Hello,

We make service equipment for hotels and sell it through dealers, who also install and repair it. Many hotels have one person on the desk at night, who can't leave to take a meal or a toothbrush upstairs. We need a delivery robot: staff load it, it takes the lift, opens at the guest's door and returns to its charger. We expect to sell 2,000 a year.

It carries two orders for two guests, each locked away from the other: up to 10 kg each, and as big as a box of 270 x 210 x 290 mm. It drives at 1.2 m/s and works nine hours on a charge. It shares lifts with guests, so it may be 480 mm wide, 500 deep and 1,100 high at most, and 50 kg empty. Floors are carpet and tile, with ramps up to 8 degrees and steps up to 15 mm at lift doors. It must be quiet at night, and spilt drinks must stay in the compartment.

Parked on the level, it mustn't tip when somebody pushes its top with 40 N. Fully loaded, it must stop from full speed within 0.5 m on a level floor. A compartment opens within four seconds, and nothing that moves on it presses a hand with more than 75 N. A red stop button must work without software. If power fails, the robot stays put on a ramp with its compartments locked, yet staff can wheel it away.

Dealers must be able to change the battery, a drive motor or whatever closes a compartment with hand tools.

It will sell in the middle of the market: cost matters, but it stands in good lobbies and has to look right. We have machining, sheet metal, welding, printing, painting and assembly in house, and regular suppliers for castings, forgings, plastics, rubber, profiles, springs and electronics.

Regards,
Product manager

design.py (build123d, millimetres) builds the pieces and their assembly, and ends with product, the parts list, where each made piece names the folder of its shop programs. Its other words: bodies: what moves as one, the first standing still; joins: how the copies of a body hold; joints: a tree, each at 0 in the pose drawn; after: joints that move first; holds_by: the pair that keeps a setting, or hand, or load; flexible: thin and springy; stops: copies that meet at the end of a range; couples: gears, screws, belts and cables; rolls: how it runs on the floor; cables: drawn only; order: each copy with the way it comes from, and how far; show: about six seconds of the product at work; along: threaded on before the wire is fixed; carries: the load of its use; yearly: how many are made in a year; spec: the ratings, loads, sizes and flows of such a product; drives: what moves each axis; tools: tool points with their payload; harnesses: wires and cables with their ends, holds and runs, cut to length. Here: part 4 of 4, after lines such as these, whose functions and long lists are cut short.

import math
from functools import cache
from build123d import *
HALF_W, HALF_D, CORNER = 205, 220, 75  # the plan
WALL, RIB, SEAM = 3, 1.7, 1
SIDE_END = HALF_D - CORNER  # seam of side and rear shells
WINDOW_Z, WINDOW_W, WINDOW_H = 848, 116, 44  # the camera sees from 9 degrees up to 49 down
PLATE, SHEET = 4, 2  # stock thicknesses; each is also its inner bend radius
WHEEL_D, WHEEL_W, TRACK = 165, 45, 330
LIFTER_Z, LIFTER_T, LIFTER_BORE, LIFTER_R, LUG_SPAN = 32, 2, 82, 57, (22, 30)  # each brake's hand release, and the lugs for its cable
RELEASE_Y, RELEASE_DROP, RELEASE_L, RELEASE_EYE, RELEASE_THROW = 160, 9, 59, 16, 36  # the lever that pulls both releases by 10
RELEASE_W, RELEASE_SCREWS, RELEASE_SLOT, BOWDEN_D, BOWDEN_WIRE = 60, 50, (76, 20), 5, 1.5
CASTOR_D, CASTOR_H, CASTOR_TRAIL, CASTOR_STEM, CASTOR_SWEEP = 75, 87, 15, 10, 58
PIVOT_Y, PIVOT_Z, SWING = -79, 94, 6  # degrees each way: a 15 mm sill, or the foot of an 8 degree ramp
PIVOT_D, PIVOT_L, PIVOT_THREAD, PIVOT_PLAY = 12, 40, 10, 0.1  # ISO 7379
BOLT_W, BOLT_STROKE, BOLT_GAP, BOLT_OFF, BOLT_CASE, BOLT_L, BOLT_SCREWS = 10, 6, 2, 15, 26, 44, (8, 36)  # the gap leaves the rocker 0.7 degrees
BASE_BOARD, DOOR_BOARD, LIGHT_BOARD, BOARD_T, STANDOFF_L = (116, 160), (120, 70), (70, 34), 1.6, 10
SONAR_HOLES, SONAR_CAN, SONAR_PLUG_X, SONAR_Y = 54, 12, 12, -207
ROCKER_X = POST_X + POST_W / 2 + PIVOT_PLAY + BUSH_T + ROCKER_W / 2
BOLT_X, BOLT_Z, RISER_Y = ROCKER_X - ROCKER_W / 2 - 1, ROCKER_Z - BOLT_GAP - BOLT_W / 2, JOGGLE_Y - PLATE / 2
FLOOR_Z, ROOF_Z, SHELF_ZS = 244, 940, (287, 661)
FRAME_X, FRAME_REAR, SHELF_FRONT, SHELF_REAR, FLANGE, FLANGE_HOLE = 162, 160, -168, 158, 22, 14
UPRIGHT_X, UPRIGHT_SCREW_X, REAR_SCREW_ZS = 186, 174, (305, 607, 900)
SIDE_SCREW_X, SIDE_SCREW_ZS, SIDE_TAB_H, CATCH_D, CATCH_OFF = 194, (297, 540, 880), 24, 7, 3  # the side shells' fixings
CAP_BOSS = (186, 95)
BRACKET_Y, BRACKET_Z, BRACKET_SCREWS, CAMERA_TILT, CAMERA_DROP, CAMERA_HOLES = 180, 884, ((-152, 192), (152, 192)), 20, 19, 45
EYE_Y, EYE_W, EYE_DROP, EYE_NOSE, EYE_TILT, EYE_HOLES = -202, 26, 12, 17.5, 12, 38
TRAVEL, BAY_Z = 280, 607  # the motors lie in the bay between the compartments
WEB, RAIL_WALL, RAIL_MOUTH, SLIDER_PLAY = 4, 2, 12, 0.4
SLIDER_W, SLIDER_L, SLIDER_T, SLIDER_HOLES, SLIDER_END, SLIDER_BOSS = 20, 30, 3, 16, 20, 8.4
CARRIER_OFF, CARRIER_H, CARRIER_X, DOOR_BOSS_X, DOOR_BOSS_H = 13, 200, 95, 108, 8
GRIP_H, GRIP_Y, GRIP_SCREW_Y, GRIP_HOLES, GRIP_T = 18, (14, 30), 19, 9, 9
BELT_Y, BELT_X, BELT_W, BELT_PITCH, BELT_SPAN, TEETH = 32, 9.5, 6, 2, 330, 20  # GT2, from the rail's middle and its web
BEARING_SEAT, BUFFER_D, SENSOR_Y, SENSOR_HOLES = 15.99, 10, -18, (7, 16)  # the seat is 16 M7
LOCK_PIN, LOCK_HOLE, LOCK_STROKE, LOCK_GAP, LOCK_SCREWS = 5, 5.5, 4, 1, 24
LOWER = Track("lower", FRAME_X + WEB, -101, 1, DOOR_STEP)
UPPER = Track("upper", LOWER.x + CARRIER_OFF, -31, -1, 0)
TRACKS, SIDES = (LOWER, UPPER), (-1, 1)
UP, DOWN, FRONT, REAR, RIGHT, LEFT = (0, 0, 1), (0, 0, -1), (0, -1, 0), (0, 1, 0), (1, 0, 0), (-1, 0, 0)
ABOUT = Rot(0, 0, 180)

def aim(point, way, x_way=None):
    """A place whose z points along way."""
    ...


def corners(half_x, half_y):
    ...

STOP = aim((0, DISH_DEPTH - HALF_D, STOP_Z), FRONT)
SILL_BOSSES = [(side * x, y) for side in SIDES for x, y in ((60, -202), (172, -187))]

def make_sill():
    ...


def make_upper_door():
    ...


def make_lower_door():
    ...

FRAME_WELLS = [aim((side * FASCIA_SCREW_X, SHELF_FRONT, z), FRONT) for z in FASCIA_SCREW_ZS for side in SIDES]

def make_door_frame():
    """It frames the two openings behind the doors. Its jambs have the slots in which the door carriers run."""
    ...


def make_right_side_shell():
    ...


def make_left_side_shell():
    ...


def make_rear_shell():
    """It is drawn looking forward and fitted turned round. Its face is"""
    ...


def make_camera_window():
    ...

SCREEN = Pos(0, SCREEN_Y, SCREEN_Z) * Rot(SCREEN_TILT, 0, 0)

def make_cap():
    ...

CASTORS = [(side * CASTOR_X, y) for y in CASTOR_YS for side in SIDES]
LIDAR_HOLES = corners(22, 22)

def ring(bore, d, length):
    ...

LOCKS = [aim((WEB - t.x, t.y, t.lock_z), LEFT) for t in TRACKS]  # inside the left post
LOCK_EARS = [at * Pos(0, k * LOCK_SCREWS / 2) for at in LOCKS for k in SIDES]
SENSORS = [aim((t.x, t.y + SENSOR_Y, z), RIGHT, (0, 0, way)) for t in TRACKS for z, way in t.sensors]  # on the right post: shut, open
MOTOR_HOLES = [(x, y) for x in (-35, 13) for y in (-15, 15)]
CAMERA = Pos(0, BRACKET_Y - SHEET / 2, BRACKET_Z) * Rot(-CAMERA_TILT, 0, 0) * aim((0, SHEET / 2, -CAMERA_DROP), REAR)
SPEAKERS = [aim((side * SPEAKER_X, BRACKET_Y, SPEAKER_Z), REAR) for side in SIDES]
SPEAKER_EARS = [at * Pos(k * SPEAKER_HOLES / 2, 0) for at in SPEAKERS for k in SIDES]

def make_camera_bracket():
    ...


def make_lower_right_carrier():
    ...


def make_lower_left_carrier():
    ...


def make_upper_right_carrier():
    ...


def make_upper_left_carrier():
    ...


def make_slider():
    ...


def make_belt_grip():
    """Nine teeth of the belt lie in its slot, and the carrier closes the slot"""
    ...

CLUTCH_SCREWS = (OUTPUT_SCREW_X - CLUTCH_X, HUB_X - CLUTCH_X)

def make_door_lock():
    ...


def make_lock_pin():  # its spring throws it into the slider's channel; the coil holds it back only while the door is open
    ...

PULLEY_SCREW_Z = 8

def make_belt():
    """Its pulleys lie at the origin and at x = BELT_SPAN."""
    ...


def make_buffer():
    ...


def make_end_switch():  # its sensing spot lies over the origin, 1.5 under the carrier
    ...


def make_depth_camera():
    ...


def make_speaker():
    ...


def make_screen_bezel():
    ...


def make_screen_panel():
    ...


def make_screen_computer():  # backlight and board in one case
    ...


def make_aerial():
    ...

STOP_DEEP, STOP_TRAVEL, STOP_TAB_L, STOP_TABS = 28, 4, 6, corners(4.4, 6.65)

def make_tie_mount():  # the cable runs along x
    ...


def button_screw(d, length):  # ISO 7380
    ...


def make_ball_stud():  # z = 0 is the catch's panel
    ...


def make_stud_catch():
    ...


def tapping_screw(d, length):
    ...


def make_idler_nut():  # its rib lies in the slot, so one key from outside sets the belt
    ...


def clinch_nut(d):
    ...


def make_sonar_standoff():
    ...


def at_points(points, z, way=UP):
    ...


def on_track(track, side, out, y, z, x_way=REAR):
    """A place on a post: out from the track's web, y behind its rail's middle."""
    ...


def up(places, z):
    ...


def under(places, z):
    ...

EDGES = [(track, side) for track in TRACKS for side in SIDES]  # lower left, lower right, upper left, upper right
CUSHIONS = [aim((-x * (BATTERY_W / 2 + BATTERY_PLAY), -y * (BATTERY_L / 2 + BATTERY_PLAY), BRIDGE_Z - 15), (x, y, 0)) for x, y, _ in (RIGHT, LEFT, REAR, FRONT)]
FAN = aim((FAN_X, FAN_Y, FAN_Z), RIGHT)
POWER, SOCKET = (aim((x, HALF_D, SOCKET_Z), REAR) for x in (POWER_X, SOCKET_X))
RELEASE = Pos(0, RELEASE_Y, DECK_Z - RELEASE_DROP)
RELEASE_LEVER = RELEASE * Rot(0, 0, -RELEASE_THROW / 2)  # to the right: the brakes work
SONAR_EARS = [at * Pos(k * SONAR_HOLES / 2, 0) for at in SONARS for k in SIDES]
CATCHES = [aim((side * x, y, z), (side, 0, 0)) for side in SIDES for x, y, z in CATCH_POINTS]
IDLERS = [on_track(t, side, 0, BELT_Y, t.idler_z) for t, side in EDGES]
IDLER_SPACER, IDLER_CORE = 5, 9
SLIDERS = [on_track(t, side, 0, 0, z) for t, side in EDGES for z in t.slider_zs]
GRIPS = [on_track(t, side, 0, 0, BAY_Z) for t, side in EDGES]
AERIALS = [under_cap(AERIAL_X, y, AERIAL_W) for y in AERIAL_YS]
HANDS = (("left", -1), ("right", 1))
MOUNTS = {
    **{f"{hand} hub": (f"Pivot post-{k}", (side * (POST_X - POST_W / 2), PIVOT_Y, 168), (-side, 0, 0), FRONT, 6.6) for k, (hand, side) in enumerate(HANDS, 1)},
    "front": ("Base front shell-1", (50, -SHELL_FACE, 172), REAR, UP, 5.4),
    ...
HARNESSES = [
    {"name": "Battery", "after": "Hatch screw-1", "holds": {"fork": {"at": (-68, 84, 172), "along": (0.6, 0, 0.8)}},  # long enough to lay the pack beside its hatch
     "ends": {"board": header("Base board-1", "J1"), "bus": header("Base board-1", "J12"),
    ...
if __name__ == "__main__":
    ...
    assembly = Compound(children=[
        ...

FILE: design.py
        *[at * ring(5.3, 15, IDLER_SPACER) for at in IDLERS],  # Idler spacer
        *[at * button_screw(5, 25) for at in up(IDLERS, IDLER_SPACER + IDLER_CORE)],  # Idler screw
        *[at * make_idler_nut() for at in under(IDLERS, WEB)],  # Idler nut
        *[on_track(t, side, BELT_X - BELT_W / 2, BELT_Y, t.shaft_z, (0, 0, t.way)) * make_belt() for t, side in EDGES],  # Belt
        *[at * make_belt_grip() for at in GRIPS],  # Belt grip
        *[at * make_slider() for at in SLIDERS],  # Slider
        *[on_track(t, side, 0, 0, z) * make_buffer() for t, side in EDGES for z in t.stop_zs],  # Buffer
        *[at * make_end_switch() for at in SENSORS],  # End switch
        *[at * Pos(x, 0, 6) * button_screw(3, 10) for at in SENSORS for x in SENSOR_HOLES],  # Switch screw
        *[at * make_door_lock() for at in LOCKS],  # Door lock
        *[at * make_lock_pin() for at in LOCKS],  # Lock pin
        *[at * button_screw(3, 5) for at in under(LOCK_EARS, 2)],  # Lock screw
        *[at * make_sonar_standoff() for at in up(SONAR_EARS[2:], -SONAR_CAN - BOARD_T)],  # Sonar standoff
        *[at * button_screw(3, 6) for at in SONAR_EARS[2:]],  # Side sonar screw
        # Doors
        Location() * make_lower_left_carrier(),  # Lower left carrier-1
        Location() * make_lower_right_carrier(),  # Lower right carrier-1
        Location() * make_upper_left_carrier(),  # Upper left carrier-1
        Location() * make_upper_right_carrier(),  # Upper right carrier-1
        *[at * Pos(0, k * SLIDER_HOLES / 2, CARRIER_OFF + SHEET) * tapping_screw(2.9, 9.5) for at in SLIDERS for k in SIDES],  # Slider screw
        *[at * Pos(GRIP_SCREW_Y, k * GRIP_HOLES / 2, CARRIER_OFF + SHEET) * tapping_screw(2.9, 9.5) for at in GRIPS for k in SIDES],  # Grip screw
        Location() * make_lower_door(),  # Lower door-1
        Location() * make_upper_door(),  # Upper door-1
        *[aim((side * DOOR_BOSS_X, t.front + SHEET, z), REAR) * tapping_screw(3.5, 9.5) for t, side in EDGES for z in t.boss_zs],  # Door screw
        # Cabin shells and top
        Location() * make_door_frame(),  # Door frame-1
        *[at * button_screw(4, 8) for at in up(FRAME_WELLS, WALL)],  # Frame screw
        *[at * clinch_nut(4) for at in under(FRAME_WELLS, SHEET)],  # Frame nut
        Location() * make_sill(),  # Sill-1
        *[at * tapping_screw(3.5, 13) for at in at_points(SILL_BOSSES, FLOOR_Z, DOWN)],  # Sill screw
        Location() * make_left_side_shell(),  # Left side shell-1
        Location() * make_right_side_shell(),  # Right side shell-1
        *[aim((side * SIDE_SCREW_X, SIDE_END, z), REAR) * button_screw(4, 8) for side in SIDES for z in SIDE_SCREW_ZS],  # Side screw
        *[at * make_ball_stud() for at in CATCHES],  # Ball stud
        *[at * make_stud_catch() for at in CATCHES],  # Stud catch
        ABOUT * make_rear_shell(),  # Rear shell-1
        aim((0, HALF_D - WALL, WINDOW_Z), FRONT) * make_camera_window(),  # Camera window-1
        *[aim((side * UPRIGHT_SCREW_X, FRAME_REAR + WALL, z), REAR) * button_screw(4, 10) for side in SIDES for z in REAR_SCREW_ZS],  # Rear screw
        Location() * make_camera_bracket(),  # Camera bracket-1
        CAMERA * make_depth_camera(),  # Depth camera-1
        *[CAMERA * aim((k * CAMERA_HOLES / 2, 0, -SHEET), DOWN) * button_screw(3, 5) for k in SIDES],  # Camera screw
        *[at * make_speaker() for at in SPEAKERS],  # Speaker
        *[at * button_screw(3, 6) for at in up(SPEAKER_EARS, 2)],  # Speaker screw
        Location() * make_cap(),  # Cap-1
        *[at * tapping_screw(4.2, 13) for at in at_points(corners(*CAP_BOSS), ROOF_Z, DOWN)],  # Cap screw
        SCREEN * make_screen_bezel(),  # Screen bezel-1
        SCREEN * make_screen_panel(),  # Screen panel-1
        SCREEN * make_screen_computer(),  # Screen computer-1
        *[at * make_aerial() for at in AERIALS],  # Aerial
        *[aim(*mount[1:4]) * make_tie_mount() for mount in MOUNTS.values()],  # Tie mount
    ])


# ================================================================ Product

def made(folder, material, finish):
    return {"folder": folder, "material": material, "finish": finish}


def unit(name, material, finish, grams, *threads):
    return {"bought": name, "material": material, "finish": finish, "grams": grams} | ({"threads": list(threads)} if threads else {})


def thread(d, start, end, male=False, pitch=None):
    return {"male": male, "d": d, "pitch": pitch or {3: 0.5, 4: 0.7, 5: 0.8, 10: 1.5}[d], "from": start, "to": end}


def some(piece, first, last=None):
    return [f"{piece}-{k}" for k in range(first, (last or first) + 1)]


def each(k, *pieces):
    return [f"{piece}-{k}" for piece in pieces]


def put(copies, way=None, travel=30):
    return {"put": [copies] if isinstance(copies, str) else copies} | ({"from": way, "travel": travel} if way else {})


def led(copies, *moves):
    """The moves go from the copies' place outward."""
    return {"put": copies, "path": moves}


def group(name, *steps):
    return {"group": name, "steps": list(steps)}


def mounts(*hosts):
    return [put(f"Tie mount-{k}", out, 10) for k, (host, _, out, _, _) in enumerate(MOUNTS.values(), 1) if host in hosts]


def joined(copies, to, how):
    return [[copy, to, how] for copy in copies]


WHITE, OPAL, ANODISED = "#f2f0ea paint", "#d8e8ff plastic", "black anodised"
STEEL, BAR, ALUMINIUM, PROFILE, ALLOY = "mild steel S235", "free-cutting steel 11SMnPb30", "aluminium 5052-H32", "aluminium 6063-T6", "aluminium 6061-T6"
HUB = "hub servo motor 6.5 inch, 24 V 150 W, 5 N m rated, 10 N m peak, 1024-line encoder, spring-applied 6 N m brake with hand release, solid tyre"
CASTOR = "twin-wheel swivel castor 75 with threshold shoe, polyurethane treads, stem M10 x 20, 60 kg"
WORM = "self-locking worm gear motor 24 V 200 rpm, 0.35 N m at 160 rpm, 58 x 40, hollow 8 mm output, Hall encoder"
CLUTCH, LOCK = "friction torque limiter, set to 0.22 N m, bores 12 and 8", "solenoid bolt 12 V 1 W, 4 mm stroke, spring-thrown, locked without power, with JST PH socket"
BEARING, IDLER = "flanged ball bearing F688-2Z, 8 x 16 x 5", "idler pulley GT2, 20 teeth, on ball bearings, bore 5"
E_STOP, SWITCH = "emergency stop button 16 mm, 30 mm head, twist release, 2 NC", "latching panel push switch 19 mm, 36 V 5 A"
SHOT_BOLT = "solenoid bolt 24 V 2 W with its own pull-in pulse, 10 mm square, PTFE-coated, 6 mm stroke, spring-thrown, locked without power, bears 1000 N across and draws under 80, with JST XH socket"
FREEWHEEL = "two-position control lever with a detent at each end and twin Bowden cables, 10 mm pull"
BLOWER, PANEL_PC = "axial fan 60 x 60 x 15 with brushless motor, 12 V 1.5 W", "open-frame 10.1 inch touch panel computer, 1280 x 800, 12 V 8 W, with Wi-Fi, 4G and lift radio"
HUB_FIXED = ("Hub axle", "Hub stator", "Hub winding", "Hub encoder", "Hub brake")
HUB_TURNING = ("Hub rim", "Hub cover", "Hub magnet ring", "Hub outer bearing", "Hub inner bearing", "Hub tyre", "Hub brake disc")
WHEELS = ((1, "left", -1), (2, "right", 1))
DOORS = ((1, LOWER, "Lower"), (2, UPPER, "Upper"))
FOUR = range(1, 5)


def pair(piece, k, size=2):
    """The k-th set of so many copies."""
    return some(piece, size * (k - 1) + 1, size * k)


def castor_steps(k):
    return [put(each(k, "Castor stem", "Castor hood") + pair("Castor wheel", k), DOWN, 80), put(f"Castor nut-{k}", UP)]


def rocker_steps(k, name, side):
    out, inward = (side, 0, 0), (-side, 0, 0)
    return [
        group(f"{name} bump post", put(f"Bump post-{k}"), put(f"Bump stop-{k + 2}", DOWN, 110)),
        group(f"{name} pivot post", put(f"Pivot post-{k}"), put(pair("Post dowel", k), DOWN)),
        group(f"{name} rocker", put(f"Rocker-{k}"), put(f"Pivot bush-{2 * k - 1}", LEFT), put(f"Pivot bush-{2 * k}", RIGHT),
              put(f"@{name} pivot post", inward), put(f"Pivot screw-{k}", out, 60),
              put(f"Castor arm-{k}", DOWN), put(pair("Arm screw", k), DOWN), *castor_steps(k),
              put(each(k, *HUB_FIXED, *HUB_TURNING, "Hub release"), DOWN, 170), put(f"Axle cap-{k}", DOWN, 80), put(pair("Axle screw", k), DOWN, 90),
              put(f"@{name} bump post", UP, 130), put(f"Bump stop-{k}", DOWN, 70)),
        put(each(k, "Rocker lock", "Rocker bolt"), FRONT), put(pair("Riser screw", k), REAR, 15),
        put(f"@{name} rocker", UP, 120), put([*pair("Post screw", k), f"Post screw-{k + 4}"], DOWN)]


def release_cables(name, side):
    """The sheath from the lever's housing to the brake's rear lug, and the wire in it. They are"""
    out, x, z = (side, 0, 0), side * (TRACK / 2 - LIFTER_Z), WHEEL_D / 2 + LIFTER_R
    sheath = [["frame", RELEASE.position + Vector(RELEASE_W / 2, RELEASE_EYE) * side, out], ["frame", (side * 88, 122 + side * 12, 176), (side * 0.5, -0.8, -0.25)],
              [f"{name} rocker", (x, LUG_SPAN[1], z), FRONT]]
    wire = [["release lever", (RELEASE_LEVER * Pos(0, side * RELEASE_EYE)).position, out], *sheath, [f"{name} release", (x, 0, z), FRONT]]
    return [{"d": BOWDEN_D, "finish": "black plastic", "through": sheath}, {"d": BOWDEN_WIRE, "finish": "steel", "through": wire}]


def post_steps(k, name, side):
    out, inward, edges = (side, 0, 0), (-side, 0, 0), (k, k + 2)
    both = lambda *pieces: [copy for edge in edges for copy in each(edge, *pieces)]
    switches = [put(some("End switch", 1, 4), out), put(some("Switch screw", 1, 8), out)]
    locks = [*(put(each(n, "Door lock", "Lock pin"), inward) for n in (1, 2)), put(some("Lock screw", 1, 4), inward, 40)]
    return group(f"{name} post", put(f"{name.title()} post-1"), *mounts(f"{name.title()} post-1"), put(both("Bearing outer", "Bearing inner"), out),
                 put(both("Idler nut"), inward), put(both("Idler spacer"), out), put(both("Idler core", "Idler"), out), put(both("Idler screw"), out),  # slack until the belts are on
                 put(pair("Sonar standoff", k) + pair("Stud catch", k, 3), out),
                 put([f"Buffer-{2 * k - 1}", f"Buffer-{2 * k + 4}"], out),
                 put([f"Slider-{2 * edge - 1}" for edge in edges], UP, 540), put([f"Slider-{2 * edge}" for edge in edges], UP, 380),
                 put([f"Buffer-{2 * k}", f"Buffer-{2 * k + 3}"], out), *(switches if side > 0 else locks))


def drive_steps(k, title):
    steps = [put(f"{title} shaft-1", RIGHT, 420), put(f"Clutch screw-{2 * k}", FRONT, 10)]
    for edge, out in ((2 * k - 1, LEFT), (2 * k, RIGHT)):
        steps += [put(f"Shaft clip-{edge}", UP, 12), put(f"Pulley-{edge}", out), put(f"Pulley screw-{2 * edge - 1}", FRONT, 8), put(f"Pulley screw-{2 * edge}", (0, 0, -out[0]), 8),
                  {"put": [f"Belt-{edge}"], "in_place": "wound"}, led([f"Belt grip-{edge}"], (-3 * out[0], 0, 0), (40 * out[0], 0, 0))]
    return steps


def door_steps(k, title):
    return [group(f"{title.lower()} door", put(f"{title} door-1"), put([f"{title} left carrier-1", f"{title} right carrier-1"], REAR, 100), put(pair("Door screw", k, 6), REAR)),
            put(f"@{title.lower()} door", FRONT, 240),
            *(put(pair("Slider screw", edge, 4) + pair("Grip screw", edge), out) for edge, out in ((2 * k - 1, LEFT), (2 * k, RIGHT)))]


def trip(to):
    """The rocker bolts are drawn while the robot rolls."""
    bolts = lambda at: {"move": {f"{name} bolt": at for _, name, _ in WHEELS}, "seconds": 0.1}
    return [bolts(BOLT_STROKE), {"move": {"roll": to}, "seconds": 1.3}, bolts(0)]


product = {
    "name": "Hotel delivery robot",
    "yearly": 2000,
    "pieces": {  # machine screws and set screws come with a locking patch, DIN 267-28
        "Chassis": made("chassis", STEEL, "black paint"),
        "Castor stem": unit(CASTOR, "steel", "zinc steel", 55, thread(CASTOR_STEM, (0, 0, 0), (0, 0, 20), True)),
        "Castor hood": unit(CASTOR, "PA6", "dark grey plastic", 80),
        "Castor wheel": unit(CASTOR, "PA6", "dark grey plastic", 65),
        "Castor nut": unit("serrated flange nut M10, DIN 6923", "steel", "zinc steel", 11, thread(CASTOR_STEM, (0, 0, 0), (0, 0, 10))),
        "Castor arm": made("castor_arm", STEEL, "zinc steel"),
        "Arm screw": {"bought": "ISO4762 M6x16"},
        "Rocker": made("rocker", ALLOY, "aluminium"),
        "Pivot bush": unit("flanged composite bush 12 x 14 x 12, flange 20", "steel", "bronze", 4.9),
        "Pivot screw": unit("shoulder screw 12 x 40, M10, ISO 7379, 12.9", "steel", "blackened steel", 58, thread(PIVOT_THREAD, (0, 0, -3), (0, 0, -16), True)),
        "Pivot post": made("pivot_post", ALLOY, "aluminium"),
        "Post dowel": {"bought": "ISO2338 4x12"},
        "Rocker lock": unit(SHOT_BOLT, "steel", "zinc steel", 150, *(thread(5, (-x, 0, 0), (-x, 0, 8)) for x in BOLT_SCREWS)),
        "Rocker bolt": unit(SHOT_BOLT, "steel", "steel", 17),
        "Riser screw": {"bought": "ISO7380 M5x10"},
        "Hub axle": unit(HUB, "steel", "steel", 90),
        "Hub stator": unit(HUB, "steel", "steel", 620),
        "Hub winding": unit(HUB, "copper", "copper", 330),
        "Hub encoder": unit(HUB, "FR4", "green plastic", 10),
        "Hub brake": unit(HUB, "steel", "zinc steel", 660),
        "Hub release": unit(HUB, "steel", "zinc steel", 19),
        "Hub brake disc": unit(HUB, "aluminium", "dark grey paint", 40),
        "Hub rim": unit(HUB, "aluminium", "black paint", 470),
        "Hub cover": unit(HUB, "aluminium", "black paint", 140),
        "Hub magnet ring": unit(HUB, "steel", "nickel", 350),
        "Hub outer bearing": unit(HUB, "steel", "steel", 22),
        "Hub inner bearing": unit(HUB, "steel", "steel", 39),
        "Hub tyre": unit(HUB, "rubber", "black rubber", 380),
        "Axle cap": made("axle_cap", STEEL, "zinc steel"),
        "Axle screw": {"bought": "ISO4762 M6x20"},
        "Bump post": made("bump_post", ALLOY, "aluminium"),
        "Bump stop": unit("hollow rubber buffer 12 x 26 x 22", "rubber NR", "black rubber", 11),
        "Post screw": {"bought": "ISO4762 M6x16"},
        "Column": made("column", BAR, "zinc steel"),
        "Column screw": {"bought": "ISO4762 M6x16"},
        "Deck": made("deck", ALUMINIUM, ANODISED),
        "Release housing": unit(FREEWHEEL, "aluminium", "black paint", 70, *(thread(4, (k * RELEASE_SCREWS / 2, 0, RELEASE_DROP), (k * RELEASE_SCREWS / 2, 0, 0)) for k in SIDES)),
        "Release lever": unit(FREEWHEEL, "steel", "yellow paint", 50),
        "Release screw": {"bought": "ISO7380 M4x10"},
        "Cabin spacer": made("cabin_spacer", BAR, "zinc steel"),
        "Spacer screw": {"bought": "ISO4762 M6x16"},
        "Cabin washer": unit("thick washer DIN 7349 M6, 17 x 3", "steel", "zinc steel", 4.6),
        "Cabin screw": {"bought": "ISO4762 M6x16"},
        "Battery": unit("lithium-ion battery pack 7S, 25.2 V 16.5 Ah, with 30 A protection board, thermistor, gauge on CAN and XT60 lead", "PVC", "#1c62c8 plastic", 2100),
        "Battery pad": made("battery_pad", "foam", "black rubber"),
        "Battery cushion": unit("self-adhesive foam strip 30 x 12 x 1.5", "foam", "black rubber", 0.1),
        "Battery hatch": made("battery_hatch", STEEL, "zinc steel"),
        "Hatch screw": {"bought": "ISO7380 M4x6"},
        "Battery bridge": made("battery_bridge", ALUMINIUM, "aluminium"),
        "Chassis screw": {"bought": "ISO7380 M4x6"},
        "Board standoff": {"bought": "STANDOFF M3x10"},
        "Base board": made("base_board", "FR4", "green plastic"),
        "Board screw": {"bought": "ISO7380 M3x6"},
        "Wheel driver": unit("two-channel hub servo driver 24 V, 2 x 15 A, CAN, with enable input", "aluminium", ANODISED, 430),
        "Computer": unit("fanless navigation computer 12 V 10 W, with inertial unit, CAN, UART, USB 3 and Ethernet", "aluminium", "dark grey paint", 420),
        "Fan bracket": made("fan_bracket", ALUMINIUM, "aluminium"),
        "Clinch nut M3": {"bought": "CLINCH M3"},
        "Fan": unit(BLOWER, "PBT", "black plastic", 30),
        "Fan rotor": unit(BLOWER, "PBT", "black plastic", 12),
        "Fan screw": {"bought": "ISO7380 M3x20"},
        "Lidar": unit("360 degree lidar, 25 m, 5 V 2 W, UART, in a closed case", "PC", "black plastic", 210, *(thread(3, (x, y, 0), (x, y, 7)) for x, y in LIDAR_HOLES)),
        "Lidar screw": {"bought": "ISO7380 M3x10"},
        "Base front shell": made("base_front_shell", "PC-ABS", WHITE),
        "Base rear shell": made("base_rear_shell", "PC-ABS", WHITE),
        "Skirt": made("skirt", "rubber EPDM", "black rubber"),
        "Contact strip": unit("self-adhesive miniature safety edge 6 x 5, 530 long, with 8k2 end resistor and lead", "rubber EPDM", "black rubber", 18),
        "Base shell screw": {"bought": "ISO7380 M4x8"},
        "Left diffuser": made("left_diffuser", "PC", OPAL),
        "Right diffuser": made("right_diffuser", "PC", OPAL),
        "Light carrier": made("light_carrier", ALUMINIUM, "aluminium"),
        **{f"{hand.title()} light strip": unit("self-adhesive dotless COB LED strip 12 V 1.2 W, 12 x 120, with lead", "polyimide", "white plastic", 4) for hand, _ in HANDS},
        "Light board": made("light_board", "FR4", "white plastic"),
        "Light screw": {"bought": "TAPPING 2.9x9.5"},
        "Sonar": unit("ultrasonic range module 5 V 15 mA, 40 kHz, two 14 mm transducers", "FR4", "black plastic", 9),
        "Front sonar screw": {"bought": "TAPPING 2.9x9.5"},
        "Stop body": unit(E_STOP, "PA6", "grey plastic", 5, thread(16, (0, 0, -9.5), (0, 0, -0.5), True, 1)),
        "Stop head": unit(E_STOP, "PA6", "red plastic", 6),
        "Stop contacts": unit(E_STOP, "PA6", "grey plastic", 5),
        "Stop nut": unit("panel nut M16 x 1", "PA6", "black plastic", 1.5, thread(16, (0, 0, 0), (0, 0, 4), pitch=1)),
        "Power switch": unit(SWITCH, "stainless steel", "stainless steel", 18, thread(19, (0, 0, -14), (0, 0, -0.5), True, 1)),
        "Power button": unit(SWITCH, "stainless steel", "stainless steel", 4),
        "Switch nut": unit("panel nut M19 x 1", "brass", "nickel", 4, thread(19, (0, 0, 0), (0, 0, 3), pitch=1)),
        "Charging socket": unit("DC barrel socket 5.5 x 2.5, M12, 36 V 5 A", "brass", "nickel", 9, thread(12, (0, 0, -14), (0, 0, -0.5), True, 1)),
        "Socket nut": unit("panel nut M12 x 1", "brass", "nickel", 2, thread(12, (0, 0, 0), (0, 0, 4.3), pitch=1)),
        "Charging bar": made("charging_bar", "brass C260", "nickel"),
        "Bar stud": {"bought": "STUD M4x16"},
        "Bar nut": {"bought": "ISO4032 M4"},
        "Cabin floor": made("cabin_floor", ALUMINIUM, ANODISED),
        "Front camera": unit("wide-angle time-of-flight depth camera, 90 degrees across and 120 high, 0.1 to 4 m, USB-C, 5 V 2 W", "aluminium", "black paint", 30,
                             *(thread(3, (k * EYE_HOLES / 2, 0, 0), (k * EYE_HOLES / 2, 0, 6)) for k in SIDES)),
        "Front camera screw": {"bought": "ISO7380 M3x8"},
        "Left post": made("left_post", PROFILE, ANODISED),
        "Right post": made("right_post", PROFILE, ANODISED),
        "Left upright": made("left_upright", PROFILE, ANODISED),

        "Right upright": made("right_upright", PROFILE, ANODISED),
        "Shelf": made("shelf", ALUMINIUM, "aluminium"),
        "Shelf screw": {"bought": "ISO7380 M4x10"},
        "Shelf nut": {"bought": "CLINCH M4"},
        "Roof": made("roof", ALUMINIUM, "aluminium"),
        "Floor screw": {"bought": "ISO7380 M4x16"},
        "Roof screw": {"bought": "ISO7380 M4x12"},
        "Floor grommet": unit("rubber grommet for a 25 mm hole, 25 x 19, 4 mm panel", "rubber", "black rubber", 3.5) | {"flexible": True},
        "Sheet grommet": unit("rubber grommet for a 25 mm hole, 25 x 19, 2 mm panel", "rubber", "black rubber", 3) | {"flexible": True},
        "Liner": made("liner", "ABS", "light grey plastic"),
        "Liner seal": unit("self-adhesive closed-cell foam tape 5 x 3, 1120 long", "foam", "black rubber", 2),
        "Liner strap": made("liner_strap", ALUMINIUM, "aluminium"),
        "Liner screw": {"bought": "TAPPING 3.5x9.5"},
        "Strap screw": {"bought": "ISO7380 M4x8"},
        "Lamp lens": made("lamp_lens", "PC", OPAL),
        "Drive plate": made("drive_plate", ALUMINIUM, "aluminium"),
        "Clinch nut M4": {"bought": "CLINCH M4"},
        "Plate screw": {"bought": "ISO7380 M4x8"},
        "Door board": made("door_board", "FR4", "green plastic"),
        "Door motor": unit(WORM, "zinc alloy", "zinc alloy", 400, *(thread(4, (x, y, 0), (x, y, -10)) for x, y in MOTOR_HOLES)),
        "Motor output": unit(WORM, "steel", "steel", 25),
        "Motor bush": unit("rubber top-hat bush 5 x 9, flange 13", "rubber NBR", "black rubber", 0.7),
        "Motor screw": unit("shoulder screw 5 x 6, M4, 12.9", "steel", "blackened steel", 3.4, thread(4, (0, 0, -2), (0, 0, -8), True)),
        "Clutch housing": unit(CLUTCH, "aluminium", ANODISED, 32, thread(4, (11, 0, CLUTCH_SCREWS[0]), (6, 0, CLUTCH_SCREWS[0]))),
        "Clutch hub": unit(CLUTCH, "steel", "steel", 33, thread(4, (9, 0, CLUTCH_SCREWS[1]), (4, 0, CLUTCH_SCREWS[1]))),
        "Clutch screw": {"bought": "ISO4026 M4x5"},
        "Lower shaft": made("lower_shaft", "stainless steel 303", "stainless steel"),
        "Upper shaft": made("upper_shaft", "stainless steel 303", "stainless steel"),
        "Bearing outer": unit(BEARING, "steel", "steel", 3),
        "Bearing inner": unit(BEARING, "steel", "steel", 1.5),
        "Shaft clip": {"bought": "DIN6799 6"},
        "Pulley": unit("flanged GT2 pulley with 20 teeth, bore 8, for two M3 set screws", "aluminium", "aluminium", 5, *(thread(3, (8 * x, 8 * y, PULLEY_SCREW_Z), (4 * x, 4 * y, PULLEY_SCREW_Z)) for x, y in ((1, 0), (0, 1)))),
        "Pulley screw": {"bought": "ISO4026 M3x4"},
        "Idler": unit(IDLER, "aluminium", "aluminium", 4),
        "Idler core": unit(IDLER, "steel", "steel", 1.2),
        "Idler spacer": unit("aluminium spacer 5.3 x 15 x 5", "aluminium", "aluminium", 2),
        "Idler screw": {"bought": "ISO7380 M5x25"},
        "Idler nut": unit("sliding T-nut M5 for a 6 mm slot", "steel", "zinc steel", 3, thread(5, (0, 0, -1), (0, 0, 4.5))),
        "Belt": unit("timing belt round-tooth 2 mm, 6 wide, endless, 700 long, 350 teeth", "rubber", "black rubber", 5) | {"flexible": True},
        "Belt grip": made("belt_grip", "PA12", "black plastic"),
        "Slider": made("slider", "acetal (POM)", "white plastic"),
        "Buffer": unit("rubber buffer 10 x 8 with M4 stud", "rubber", "black rubber", 2, thread(4, (0, 0, 0), (0, 0, -4), True)),
        "End switch": unit("flat inductive proximity switch 12 V 10 mA, NPN, factor 1: 4 mm on all metals, with JST GH socket", "PBT", "#e0a020 plastic", 10),
        "Switch screw": {"bought": "ISO7380 M3x10"},
        "Door lock": unit(LOCK, "steel", "zinc steel", 32),
        "Lock pin": unit(LOCK, "steel", "steel", 3.3),
        "Lock screw": {"bought": "ISO7380 M3x5"},
        "Sonar standoff": unit("brass pillar M3 x 12 with a 6 mm stud", "brass", "brass", 2.6, thread(3, (0, 0, 0), (0, 0, -6), True), thread(3, (0, 0, 12), (0, 0, 5))),
        "Side sonar screw": {"bought": "ISO7380 M3x6"},
        "Lower left carrier": made("lower_left_carrier", ALUMINIUM, ANODISED),
        "Lower right carrier": made("lower_right_carrier", ALUMINIUM, ANODISED),
        "Upper left carrier": made("upper_left_carrier", ALUMINIUM, ANODISED),
        "Upper right carrier": made("upper_right_carrier", ALUMINIUM, ANODISED),
        "Slider screw": {"bought": "TAPPING 2.9x9.5"},
        "Grip screw": {"bought": "TAPPING 2.9x9.5"},
        "Lower door": made("lower_door", "PC-ABS", WHITE),
        "Upper door": made("upper_door", "PC-ABS", WHITE),
        "Door screw": {"bought": "TAPPING 3.5x9.5"},
        "Door frame": made("door_frame", "ABS", "#f2f0ea plastic"),
        "Frame screw": {"bought": "ISO7380 M4x8"},
        "Frame nut": {"bought": "CLINCH M4"},
        "Sill": made("sill", "ABS", WHITE),
        "Sill screw": {"bought": "TAPPING 3.5x13"},
        "Left side shell": made("left_side_shell", "ABS", WHITE),
        "Right side shell": made("right_side_shell", "ABS", WHITE),
        "Side screw": {"bought": "ISO7380 M4x8"},
        "Ball stud": unit("panel ball stud 4.6 with a self-tapping 3.5 thread", "steel", "zinc steel", 2.2, thread(3.5, (0, 0, CATCH_OFF), (0, 0, CATCH_OFF + 7.5), True, -1.3)),
        "Stud catch": unit("push-in catch for a 4.6 ball stud, for a 7 mm hole", "PA6", "white plastic", 0.2) | {"flexible": True},
        "Rear shell": made("rear_shell", "ABS", WHITE),
        "Camera window": made("camera_window", "acrylic", "clear"),
        "Rear screw": {"bought": "ISO7380 M4x10"},
        "Camera bracket": made("camera_bracket", ALUMINIUM, ANODISED),
        "Depth camera": unit("stereo depth camera 90 x 25 x 25, USB-C, 5 V 2 W", "aluminium", "dark grey paint", 72, *(thread(3, (k * CAMERA_HOLES / 2, 0, 0), (k * CAMERA_HOLES / 2, 0, 6)) for k in SIDES)),
        "Camera screw": {"bought": "ISO7380 M3x5"},
        "Speaker": unit("boxed loudspeaker 70 x 30 x 17, 8 ohm 5 W, with JST PH socket", "ABS", "black plastic", 35),
        "Speaker screw": {"bought": "ISO7380 M3x6"},
        "Cap": made("cap", "ABS", WHITE),
        "Cap screw": {"bought": "TAPPING 4.2x13"},
        "Screen bezel": unit(PANEL_PC, "PC", "black plastic", 40),
        "Screen panel": unit(PANEL_PC, "glass", "#8cc4f0 plastic", 150),
        "Screen computer": unit(PANEL_PC, "steel", "black paint", 450),
        "Aerial": unit("adhesive aerial 50 x 18 for plastic housings, with U.FL lead", "FR4", "black plastic", 5),
        "Tie mount": unit("adhesive cable tie mount 19 x 19", "PA6", "white plastic", 0.6),
    },
    "bodies": {
        "frame": ["Chassis-1"],
        **{f"{name} rocker": each(k, "Rocker", "Axle cap", "Castor arm", "Castor stem", "Castor nut", *HUB_FIXED) + pair("Axle screw", k) + pair("Arm screw", k) + pair("Pivot bush", k)
           for k, name, _ in WHEELS},
        **{f"{name} wheel": each(k, *HUB_TURNING) for k, name, _ in WHEELS},
        **{f"{name} release": each(k, "Hub release") for k, name, _ in WHEELS},
        **{f"{name} bolt": each(k, "Rocker bolt") for k, name, _ in WHEELS},
        **{f"castor {k}": each(k, "Castor hood") for k in FOUR},
        **{f"castor wheel {k}": each(k, "Castor wheel") for k in range(1, 9)},
        **{f"{t.name} door": each(1, f"{title} door", f"{title} left carrier", f"{title} right carrier") + pair("Door screw", k, 6) + pair("Slider", k, 4) + pair("Slider screw", k, 8)
           + pair("Belt grip", k) + pair("Grip screw", k, 4) for k, t, title in DOORS},
        **{f"{t.name} shaft": [f"{title} shaft-1", *each(k, "Motor output", "Clutch housing", "Clutch hub"), *pair("Pulley screw", k, 4),
                               *(copy for piece in ("Pulley", "Shaft clip", "Bearing inner", "Clutch screw") for copy in pair(piece, k))] for k, t, title in DOORS},
        **{f"{t.name} lock": [f"Lock pin-{k}"] for k, t, _ in DOORS},
        **{f"idler {k}": each(k, "Idler") for k in FOUR},
        "stop button": ["Stop head-1"], "power button": ["Power button-1"], "release lever": ["Release lever-1"], "fan rotor": ["Fan rotor-1"],
    },
    "joins": [
        *(join for k in (1, 2) for join in joined(pair("Pivot bush", k), f"Rocker-{k}", "press")),
        *(join for k in (1, 2) for join in joined(pair("Post dowel", k), f"Pivot post-{k}", "press")),
        *(each(k, "Hub axle", "Axle cap") + ["clamp"] for k in (1, 2)),
        *([f"Bump stop-{k + more}", f"Bump post-{k}", "press"] for k in (1, 2) for more in (0, 2)),
        ["Battery pad-1", "Battery bridge-1", "glue"], ["Battery pad-2", "Battery hatch-1", "glue"],  # self-adhesive, like the aerials and tie mounts
        *joined(some("Battery cushion", 1, 4), "Battery bridge-1", "glue"),
        *joined(some("Board standoff", 1, 6), "Battery bridge-1", "press"),
        *joined(some("Board standoff", 7, 12) + some("Clinch nut M4", 1, 4), "Drive plate-1", "press"),
        *joined(some("Clinch nut M4", 5, 6) + pair("Frame nut", 3), "Roof-1", "press"),
        *(join for k in (1, 2) for join in joined(pair("Shelf nut", k, 6) + pair("Frame nut", k), f"Shelf-{k}", "press")),
        *(join for k, name, _ in WHEELS for join in joined(pair("Stud catch", k, 3), f"{name.title()} post-1", "press")),
        *(each(k, "Ball stud", "Stud catch") + ["snap"] for k in range(1, 7)),
        *joined(some("Clinch nut M3", 1, 4), "Fan bracket-1", "press"),
        *joined(some("Clinch nut M3", 5, 8), "Camera bracket-1", "press"),
        *(join for k in (1, 2) for join in joined(pair("Bar stud", k), f"Charging bar-{k}", "press")),
        *joined(["Bearing outer-1", "Bearing outer-3"], "Left post-1", "press"),
        *joined(["Bearing outer-2", "Bearing outer-4"], "Right post-1", "press"),
        *joined(["Skirt-1", "Left diffuser-1", "Right diffuser-1"], "Base front shell-1", "glue"),
        ["Skirt-2", "Base rear shell-1", "glue"], ["Contact strip-1", "Skirt-1", "glue"],
        *(join for k, hand, _ in WHEELS for join in joined(each(1, f"{hand.title()} light strip", f"{hand.title()} diffuser"), f"Light carrier-{k}", "glue")),
        *joined(some("Liner seal", 1, 2), "Door frame-1", "glue"),
        *(each(k, "Lamp lens", "Liner") + ["glue"] for k in (1, 2)),
        ["Camera window-1", "Rear shell-1", "glue"],
        ["Screen bezel-1", "Cap-1", "glue"],  # double-sided tape
        *joined(["Screen panel-1", "Screen bezel-1"], "Screen computer-1", "glue"),  # bonded by their maker
        *joined(some("Aerial", 1, 3), "Cap-1", "glue"),
        *([f"Tie mount-{k}", mount[0], "glue"] for k, mount in enumerate(MOUNTS.values(), 1)),
    ],
    "joints": [
        *({"name": f"{name} rocker", "type": "hinge", "on": "frame", "moves": f"{name} rocker", "at": [side * ROCKER_X, PIVOT_Y, PIVOT_Z], "axis": RIGHT, "range": [-SWING, SWING],
           "holds_by": "load", "after": {f"{name} bolt": BOLT_STROKE}} for _, name, side in WHEELS),  # the floor sets each rocker
        *({"name": f"{name} bolt", "type": "slide", "on": "frame", "moves": f"{name} bolt", "at": [side * BOLT_X, RISER_Y - BOLT_OFF, BOLT_Z], "axis": [-side, 0, 0], "range": [0, BOLT_STROKE]}
          for _, name, side in WHEELS),
        *({"name": f"{name} release", "type": "hinge", "on": f"{name} rocker", "moves": f"{name} release", "at": [side * (TRACK / 2 - LIFTER_Z), 0, WHEEL_D / 2], "axis": LEFT,
           "range": [0, RELEASE_THROW * RELEASE_EYE / LIFTER_R]} for _, name, side in WHEELS),
        *({"name": f"{name} wheel", "type": "hinge", "on": f"{name} rocker", "moves": f"{name} wheel", "at": [side * TRACK / 2, 0, WHEEL_D / 2], "axis": RIGHT} for _, name, side in WHEELS),
        *({"name": f"castor {k}", "type": "hinge", "on": on, "moves": f"castor {k}", "at": [x, y, CASTOR_H - 20], "axis": UP}
          for k, (x, y), on in zip(FOUR, CASTORS, ("left rocker", "right rocker", "frame", "frame"))),
        *({"name": f"castor wheel {2 * k - n}", "type": "hinge", "on": f"castor {k}", "moves": f"castor wheel {2 * k - n}", "at": [x, y + CASTOR_TRAIL, CASTOR_D / 2], "axis": RIGHT}
          for k, (x, y) in enumerate(CASTORS, 1) for n in (1, 0)),
        *({"name": f"{t.name} door", "type": "slide", "on": "frame", "moves": f"{t.name} door", "at": [t.x, t.y, BAY_Z], "axis": [0, 0, t.way], "range": [0, TRAVEL],
           "after": {f"{t.name} lock": LOCK_STROKE}} for t in TRACKS),
        *({"name": f"{t.name} lock", "type": "slide", "on": "frame", "moves": f"{t.name} lock", "at": at.position, "axis": RIGHT, "range": [0, LOCK_STROKE]} for t, at in zip(TRACKS, LOCKS)),
        *({"name": f"{t.name} shaft", "type": "hinge", "on": "frame", "moves": f"{t.name} shaft", "at": [0, t.belt_y, t.shaft_z], "axis": RIGHT} for t in TRACKS),
        *({"name": f"idler {k}", "type": "hinge", "on": "frame", "moves": f"idler {k}", "at": at.position, "axis": RIGHT} for k, at in enumerate(up(IDLERS, BELT_X), 1)),
        {"name": "stop button", "type": "slide", "on": "frame", "moves": "stop button", "at": STOP.position, "axis": REAR, "range": [0, STOP_TRAVEL], "holds_by": ["Stop body-1", "Stop head-1"]},
        {"name": "power button", "type": "slide", "on": "frame", "moves": "power button", "at": POWER.position, "axis": FRONT, "range": [0, 2], "holds_by": ["Power switch-1", "Power button-1"]},
        {"name": "release lever", "type": "hinge", "on": "frame", "moves": "release lever", "at": RELEASE.position, "axis": UP, "range": [0, RELEASE_THROW],
         "holds_by": ["Release housing-1", "Release lever-1"]},
        {"name": "fan", "type": "hinge", "on": "frame", "moves": "fan rotor", "at": FAN.position, "axis": RIGHT},
    ],
    "stops": [
        *({"joint": f"{name} rocker", "at": at, "between": [f"Rocker-{k}", f"Bump stop-{k + more}"]} for k, name, _ in WHEELS for at, more in ((-SWING, 0), (SWING, 2))),
        {"joint": "lower door", "at": 0, "between": ["Slider-1", "Buffer-1"]}, {"joint": "lower door", "at": TRAVEL, "between": ["Slider-2", "Buffer-2"]},
        {"joint": "upper door", "at": 0, "between": ["Slider-6", "Buffer-5"]}, {"joint": "upper door", "at": TRAVEL, "between": ["Slider-5", "Buffer-6"]},
    ],
    "couples": [
        *({"follows": f"{t.name} shaft", "drive": f"{t.name} door", "ratio": -t.way * 360 / (TEETH * BELT_PITCH), "between": each(2 * k, "Pulley", "Belt grip"), "belt": f"Belt-{2 * k}"} for k, t, _ in DOORS),
        *({"follows": f"idler {k}", "drive": f"{t.name} shaft", "between": each(k, "Idler", "Pulley"), "belt": f"Belt-{k}"} for k, (t, _) in enumerate(EDGES, 1)),
        # The lever frees both wheels without power. Before each trip the motors try the brakes, so the robot won't drive off with it set
        *({"follows": f"{name} release", "drive": "release lever", "ratio": RELEASE_EYE / LIFTER_R, "cable": True} for _, name, _ in WHEELS),
    ],
    "cables": [cable for _, name, side in WHEELS for cable in release_cables(name, side)],
    "rolls": {"along": FRONT, "wheels": [*([f"{name} wheel", f"Hub tyre-{k}"] for k, name, _ in WHEELS), *([f"castor wheel {k}", f"Castor wheel-{k}"] for k in range(1, 9))]},
    "drives": [
        # 1.2 m/s, 0.5 on ramps, and 0.3 at sills and lifts, which it takes forward. The brakes hold 145 N; an 8 degree ramp pulls the laden robot with 85
        *({"joint": f"{name} wheel", "by": each(k, "Hub stator", "Hub magnet ring"), "rated": 5, "peak": 10, "speed": 840, "brake": True} for k, name, _ in WHEELS),
        # The worm locks itself, and its clutch slips at 35 N: a door stays where it is, but a hand can always push it back
        *({"joint": f"{t.name} door", "by": each(k, "Door motor", "Motor output"), "rated": 35, "peak": 35, "speed": 105, "brake": True} for k, t, _ in DOORS),
        *({"joint": f"{t.name} lock", "by": each(k, "Door lock", "Lock pin"), "rated": 0.5, "peak": 1, "speed": 80} for k, t, _ in DOORS),
        *({"joint": f"{name} bolt", "by": each(k, "Rocker lock", "Rocker bolt"), "rated": 5, "peak": 18, "speed": 200} for k, name, _ in WHEELS),
        {"joint": "fan", "by": ["Fan-1", "Fan rotor-1"], "rated": 0.002, "peak": 0.004, "speed": 25200},
    ],
    "tools": [{"on": f"Liner-{k}", "at": [0, 0, z + WALL], "payload_kg": 10} for k, z in enumerate(SHELF_ZS, 1)],
    "carries": [{"on": [f"Liner-{k}"], "newtons": 100} for k in (1, 2)],
    "harnesses": HARNESSES,
    "order": [
        put("Chassis-1"), *mounts("Chassis-1"),
        *castor_steps(3), *castor_steps(4), put(some("Column", 1, 2), UP), put(some("Column screw", 1, 2), DOWN),
        *(step for wheel in WHEELS for step in rocker_steps(*wheel)),
        group("bridge", put("Battery bridge-1"), put(some("Board standoff", 1, 6), DOWN), put("Battery pad-1", DOWN, 90),
              *(put(f"Battery cushion-{k}", Plane(at).z_dir, 10) for k, at in enumerate(CUSHIONS, 1)), put("Base board-1", UP), put(some("Board screw", 1, 6), UP)),
        put("@bridge", UP, 170), *mounts("Pivot post-1", "Pivot post-2"),
        group("fan", put("Fan bracket-1"), put(some("Clinch nut M3", 1, 4), LEFT), put(["Fan-1", "Fan rotor-1"], RIGHT), put(some("Fan screw", 1, 4), RIGHT)),
        group("computer", put("Computer-1"), *mounts("Computer-1")),
        put("@fan", UP, 130), put("@computer", UP, 130), put("Wheel driver-1", UP, 130), put(some("Chassis screw", 1, 14), UP, 12),
        group("deck", put("Deck-1"), *mounts("Deck-1"), put(some("Cabin spacer", 1, 4), UP), put(some("Spacer screw", 1, 4), DOWN), put("Lidar-1", UP), put(some("Lidar screw", 1, 4), DOWN),
              put(["Release housing-1", "Release lever-1"], DOWN), put(some("Release screw", 1, 2), UP)),
        put("@deck", UP), put(some("Post screw", 7, 12) + some("Column screw", 3, 4), UP),
        group("hatch", put("Battery hatch-1"), put("Battery pad-2", UP)),
        put("Battery-1", DOWN, 100), put("@hatch", DOWN), put(some("Hatch screw", 1, 4), DOWN),
        *(group(f"{hand} light", put(f"Light carrier-{k}"), put(f"{hand.title()} light strip-1", FRONT, 60), put(f"{hand.title()} diffuser-1", FRONT, 70)) for k, hand, _ in WHEELS),
        group("base front", put("Base front shell-1"), put("@left light", REAR, 230), put("@right light", REAR, 230), *mounts("Base front shell-1"),
              put("Sonar-1", REAR), put(some("Front sonar screw", 1, 2), REAR), put(["Stop body-1", "Stop head-1"], FRONT, 80), put("Stop nut-1", REAR, 20), put("Stop contacts-1", REAR),
              put("Skirt-1", DOWN), put("Contact strip-1", FRONT, 100)),
        put("@base front", FRONT, 230), put(some("Base shell screw", 1, 4), DOWN, 12),
        *(post_steps(*wheel) for wheel in WHEELS),
        *(group(f"shelf {k}", put(f"Shelf-{k}"), put(pair("Shelf nut", 2 * k - 1, 3), RIGHT), put(pair("Shelf nut", 2 * k, 3), LEFT), put(pair("Frame nut", k), REAR), *mounts(f"Shelf-{k}"))
          for k in (1, 2)),
        *(group(f"{t.name} motor", put(each(k, "Door motor", "Motor output")), put(each(k, "Clutch housing", "Clutch hub"), RIGHT), put(f"Clutch screw-{2 * k - 1}", FRONT, 10)) for k, t, _ in DOORS),
        group("door motors", put("Drive plate-1"), put(some("Clinch nut M4", 1, 2), REAR), put(some("Clinch nut M4", 3, 4) + some("Board standoff", 7, 12), FRONT), put("Sheet grommet-2", FRONT),
              put(some("Motor bush", 1, 8), LEFT), put("@lower motor", RIGHT), put("@upper motor", RIGHT), put(some("Motor screw", 1, 8), LEFT),
              put("@shelf 2", UP), put(some("Plate screw", 1, 2), FRONT), put(some("Plate screw", 3, 4), REAR), put("Door board-1", REAR), put(some("Board screw", 7, 12), REAR)),
        group("roof", put("Roof-1"), *mounts("Roof-1"), put(pair("Frame nut", 3), REAR), put(some("Clinch nut M4", 5, 6), UP), put("Sheet grommet-1", UP)),
        group("door frame", put("Door frame-1"), put(some("Liner seal", 1, 2), REAR, 70)),
        group("cabin", put("Cabin floor-1"), put("Floor grommet-1", UP), *mounts("Cabin floor-1"), put("Front camera-1", UP), put(some("Front camera screw", 1, 2), DOWN),
              put("@left post", UP), put("@right post", UP), put(["Left upright-1", "Right upright-1"], UP), put(some("Floor screw", 1, 6), DOWN),
              *(step for k, shelf in ((1, "@shelf 1"), (2, "@door motors"))
                for step in (put(shelf, REAR, 400), put(pair("Shelf screw", 2 * k - 1, 3), LEFT, 40), put(pair("Shelf screw", 2 * k, 3), RIGHT, 40))),
              *mounts("Left upright-1", "Right upright-1"), put("@roof", UP), put(some("Roof screw", 1, 6), UP),
              *(put(copies, (side, 0, 0)) for k, _, side in WHEELS for copies in (f"Sonar-{k + 1}", pair("Side sonar screw", k))),
              *(step for k, _, title in DOORS for step in drive_steps(k, title)),
              put("@door frame", FRONT, 100), put(some("Frame screw", 1, 6), FRONT), put("Sill-1", FRONT, 100), put(some("Sill screw", 1, 4), DOWN)),
        put("@cabin", UP), put(some("Cabin washer", 1, 4), UP, 60), put(some("Cabin screw", 1, 4), UP, 70),
        *(step for k, _, title in DOORS for step in door_steps(k, title)),
        group("top", put("Cap-1"), put(each(1, "Screen bezel", "Screen panel", "Screen computer"), UP, 40), put(some("Aerial", 1, 3), DOWN, 70)),
        put("@top", UP, 60), *(led(pair("Cap screw", k), (0, 0, -40), (side * 60, 0, 0)) for k, _, side in WHEELS),
        *(step for k in (1, 2) for step in (
            group(f"liner {k}", put(f"Liner-{k}"), put(f"Lamp lens-{k}", REAR), put(f"Light board-{k}", REAR), put(pair("Light screw", k), REAR),
                  put(pair("Liner strap", k), REAR), put(pair("Liner screw", k, 4), REAR), *mounts(f"Liner-{k}", *pair("Liner strap", k))),
            put(f"@liner {k}", REAR, 420), put(pair("Strap screw", k, 4), REAR))),
        group("camera", put("Camera bracket-1"), put(some("Clinch nut M3", 5, 8), FRONT), put(some("Speaker", 1, 2), REAR), put(some("Speaker screw", 1, 4), REAR),
              put("Depth camera-1", Plane(CAMERA).z_dir), put(some("Camera screw", 1, 2), -Plane(CAMERA).z_dir)),
        led(["@camera"], (0, 0, -20), (0, 80, 0)), led(some("Plate screw", 5, 6), (0, 0, -30), (0, 60, 0)),
        *(step for k, name, side in WHEELS for step in (
            group(f"{name} side", put(f"{name.title()} side shell-1"), put(pair("Ball stud", k, 3), (-side, 0, 0))),
            put(f"@{name} side", (side, 0, 0), 40), put(pair("Side screw", k, 3), REAR))),
        group("back", put("Rear shell-1"), put("Camera window-1", FRONT)), put("@back", REAR, 90), put(some("Rear screw", 1, 6), REAR, 70),
        *(group(f"bar {k}", put(f"Charging bar-{k}"), put(pair("Bar stud", k), REAR)) for k in (1, 2)),
        group("base rear", put("Base rear shell-1"), *mounts("Base rear shell-1"), put("@bar 1", REAR), put("@bar 2", REAR), put("Charging socket-1", REAR),
              put(["Power switch-1", "Power button-1"], REAR),
              put(some("Bar nut", 1, 4) + ["Switch nut-1", "Socket nut-1"], FRONT), put(some("Bar nut", 5, 6), FRONT), put("Skirt-2", DOWN)),
        put("@base rear", REAR, 230), put(some("Base shell screw", 5, 6), REAR),
    ],
    "show": [
        {"light": True, "seconds": 0.3}, *trip(600),
        *(step for t in (UPPER, LOWER) for step in (
            {"move": {f"{t.name} lock": LOCK_STROKE}, "seconds": 0.1}, {"move": {f"{t.name} door": TRAVEL}, "seconds": 1.1},
            {"move": {f"{t.name} door": 0}, "seconds": 1}, {"move": {f"{t.name} lock": 0}, "seconds": 0.1})),
        *trip(0),
    ],
    # Mean watts, all estimates: computer 7, dimmed screen 4, sensors 5, lights and fan 3, boards and losses 6, driving a quarter of the time 8, brakes and locks meanwhile, held at half voltage, 3.
    "spec": {"size": [418, 445, 989], "grams": 38000, "volts": 25.2, "watts": 36, "run_hours": 9},
}
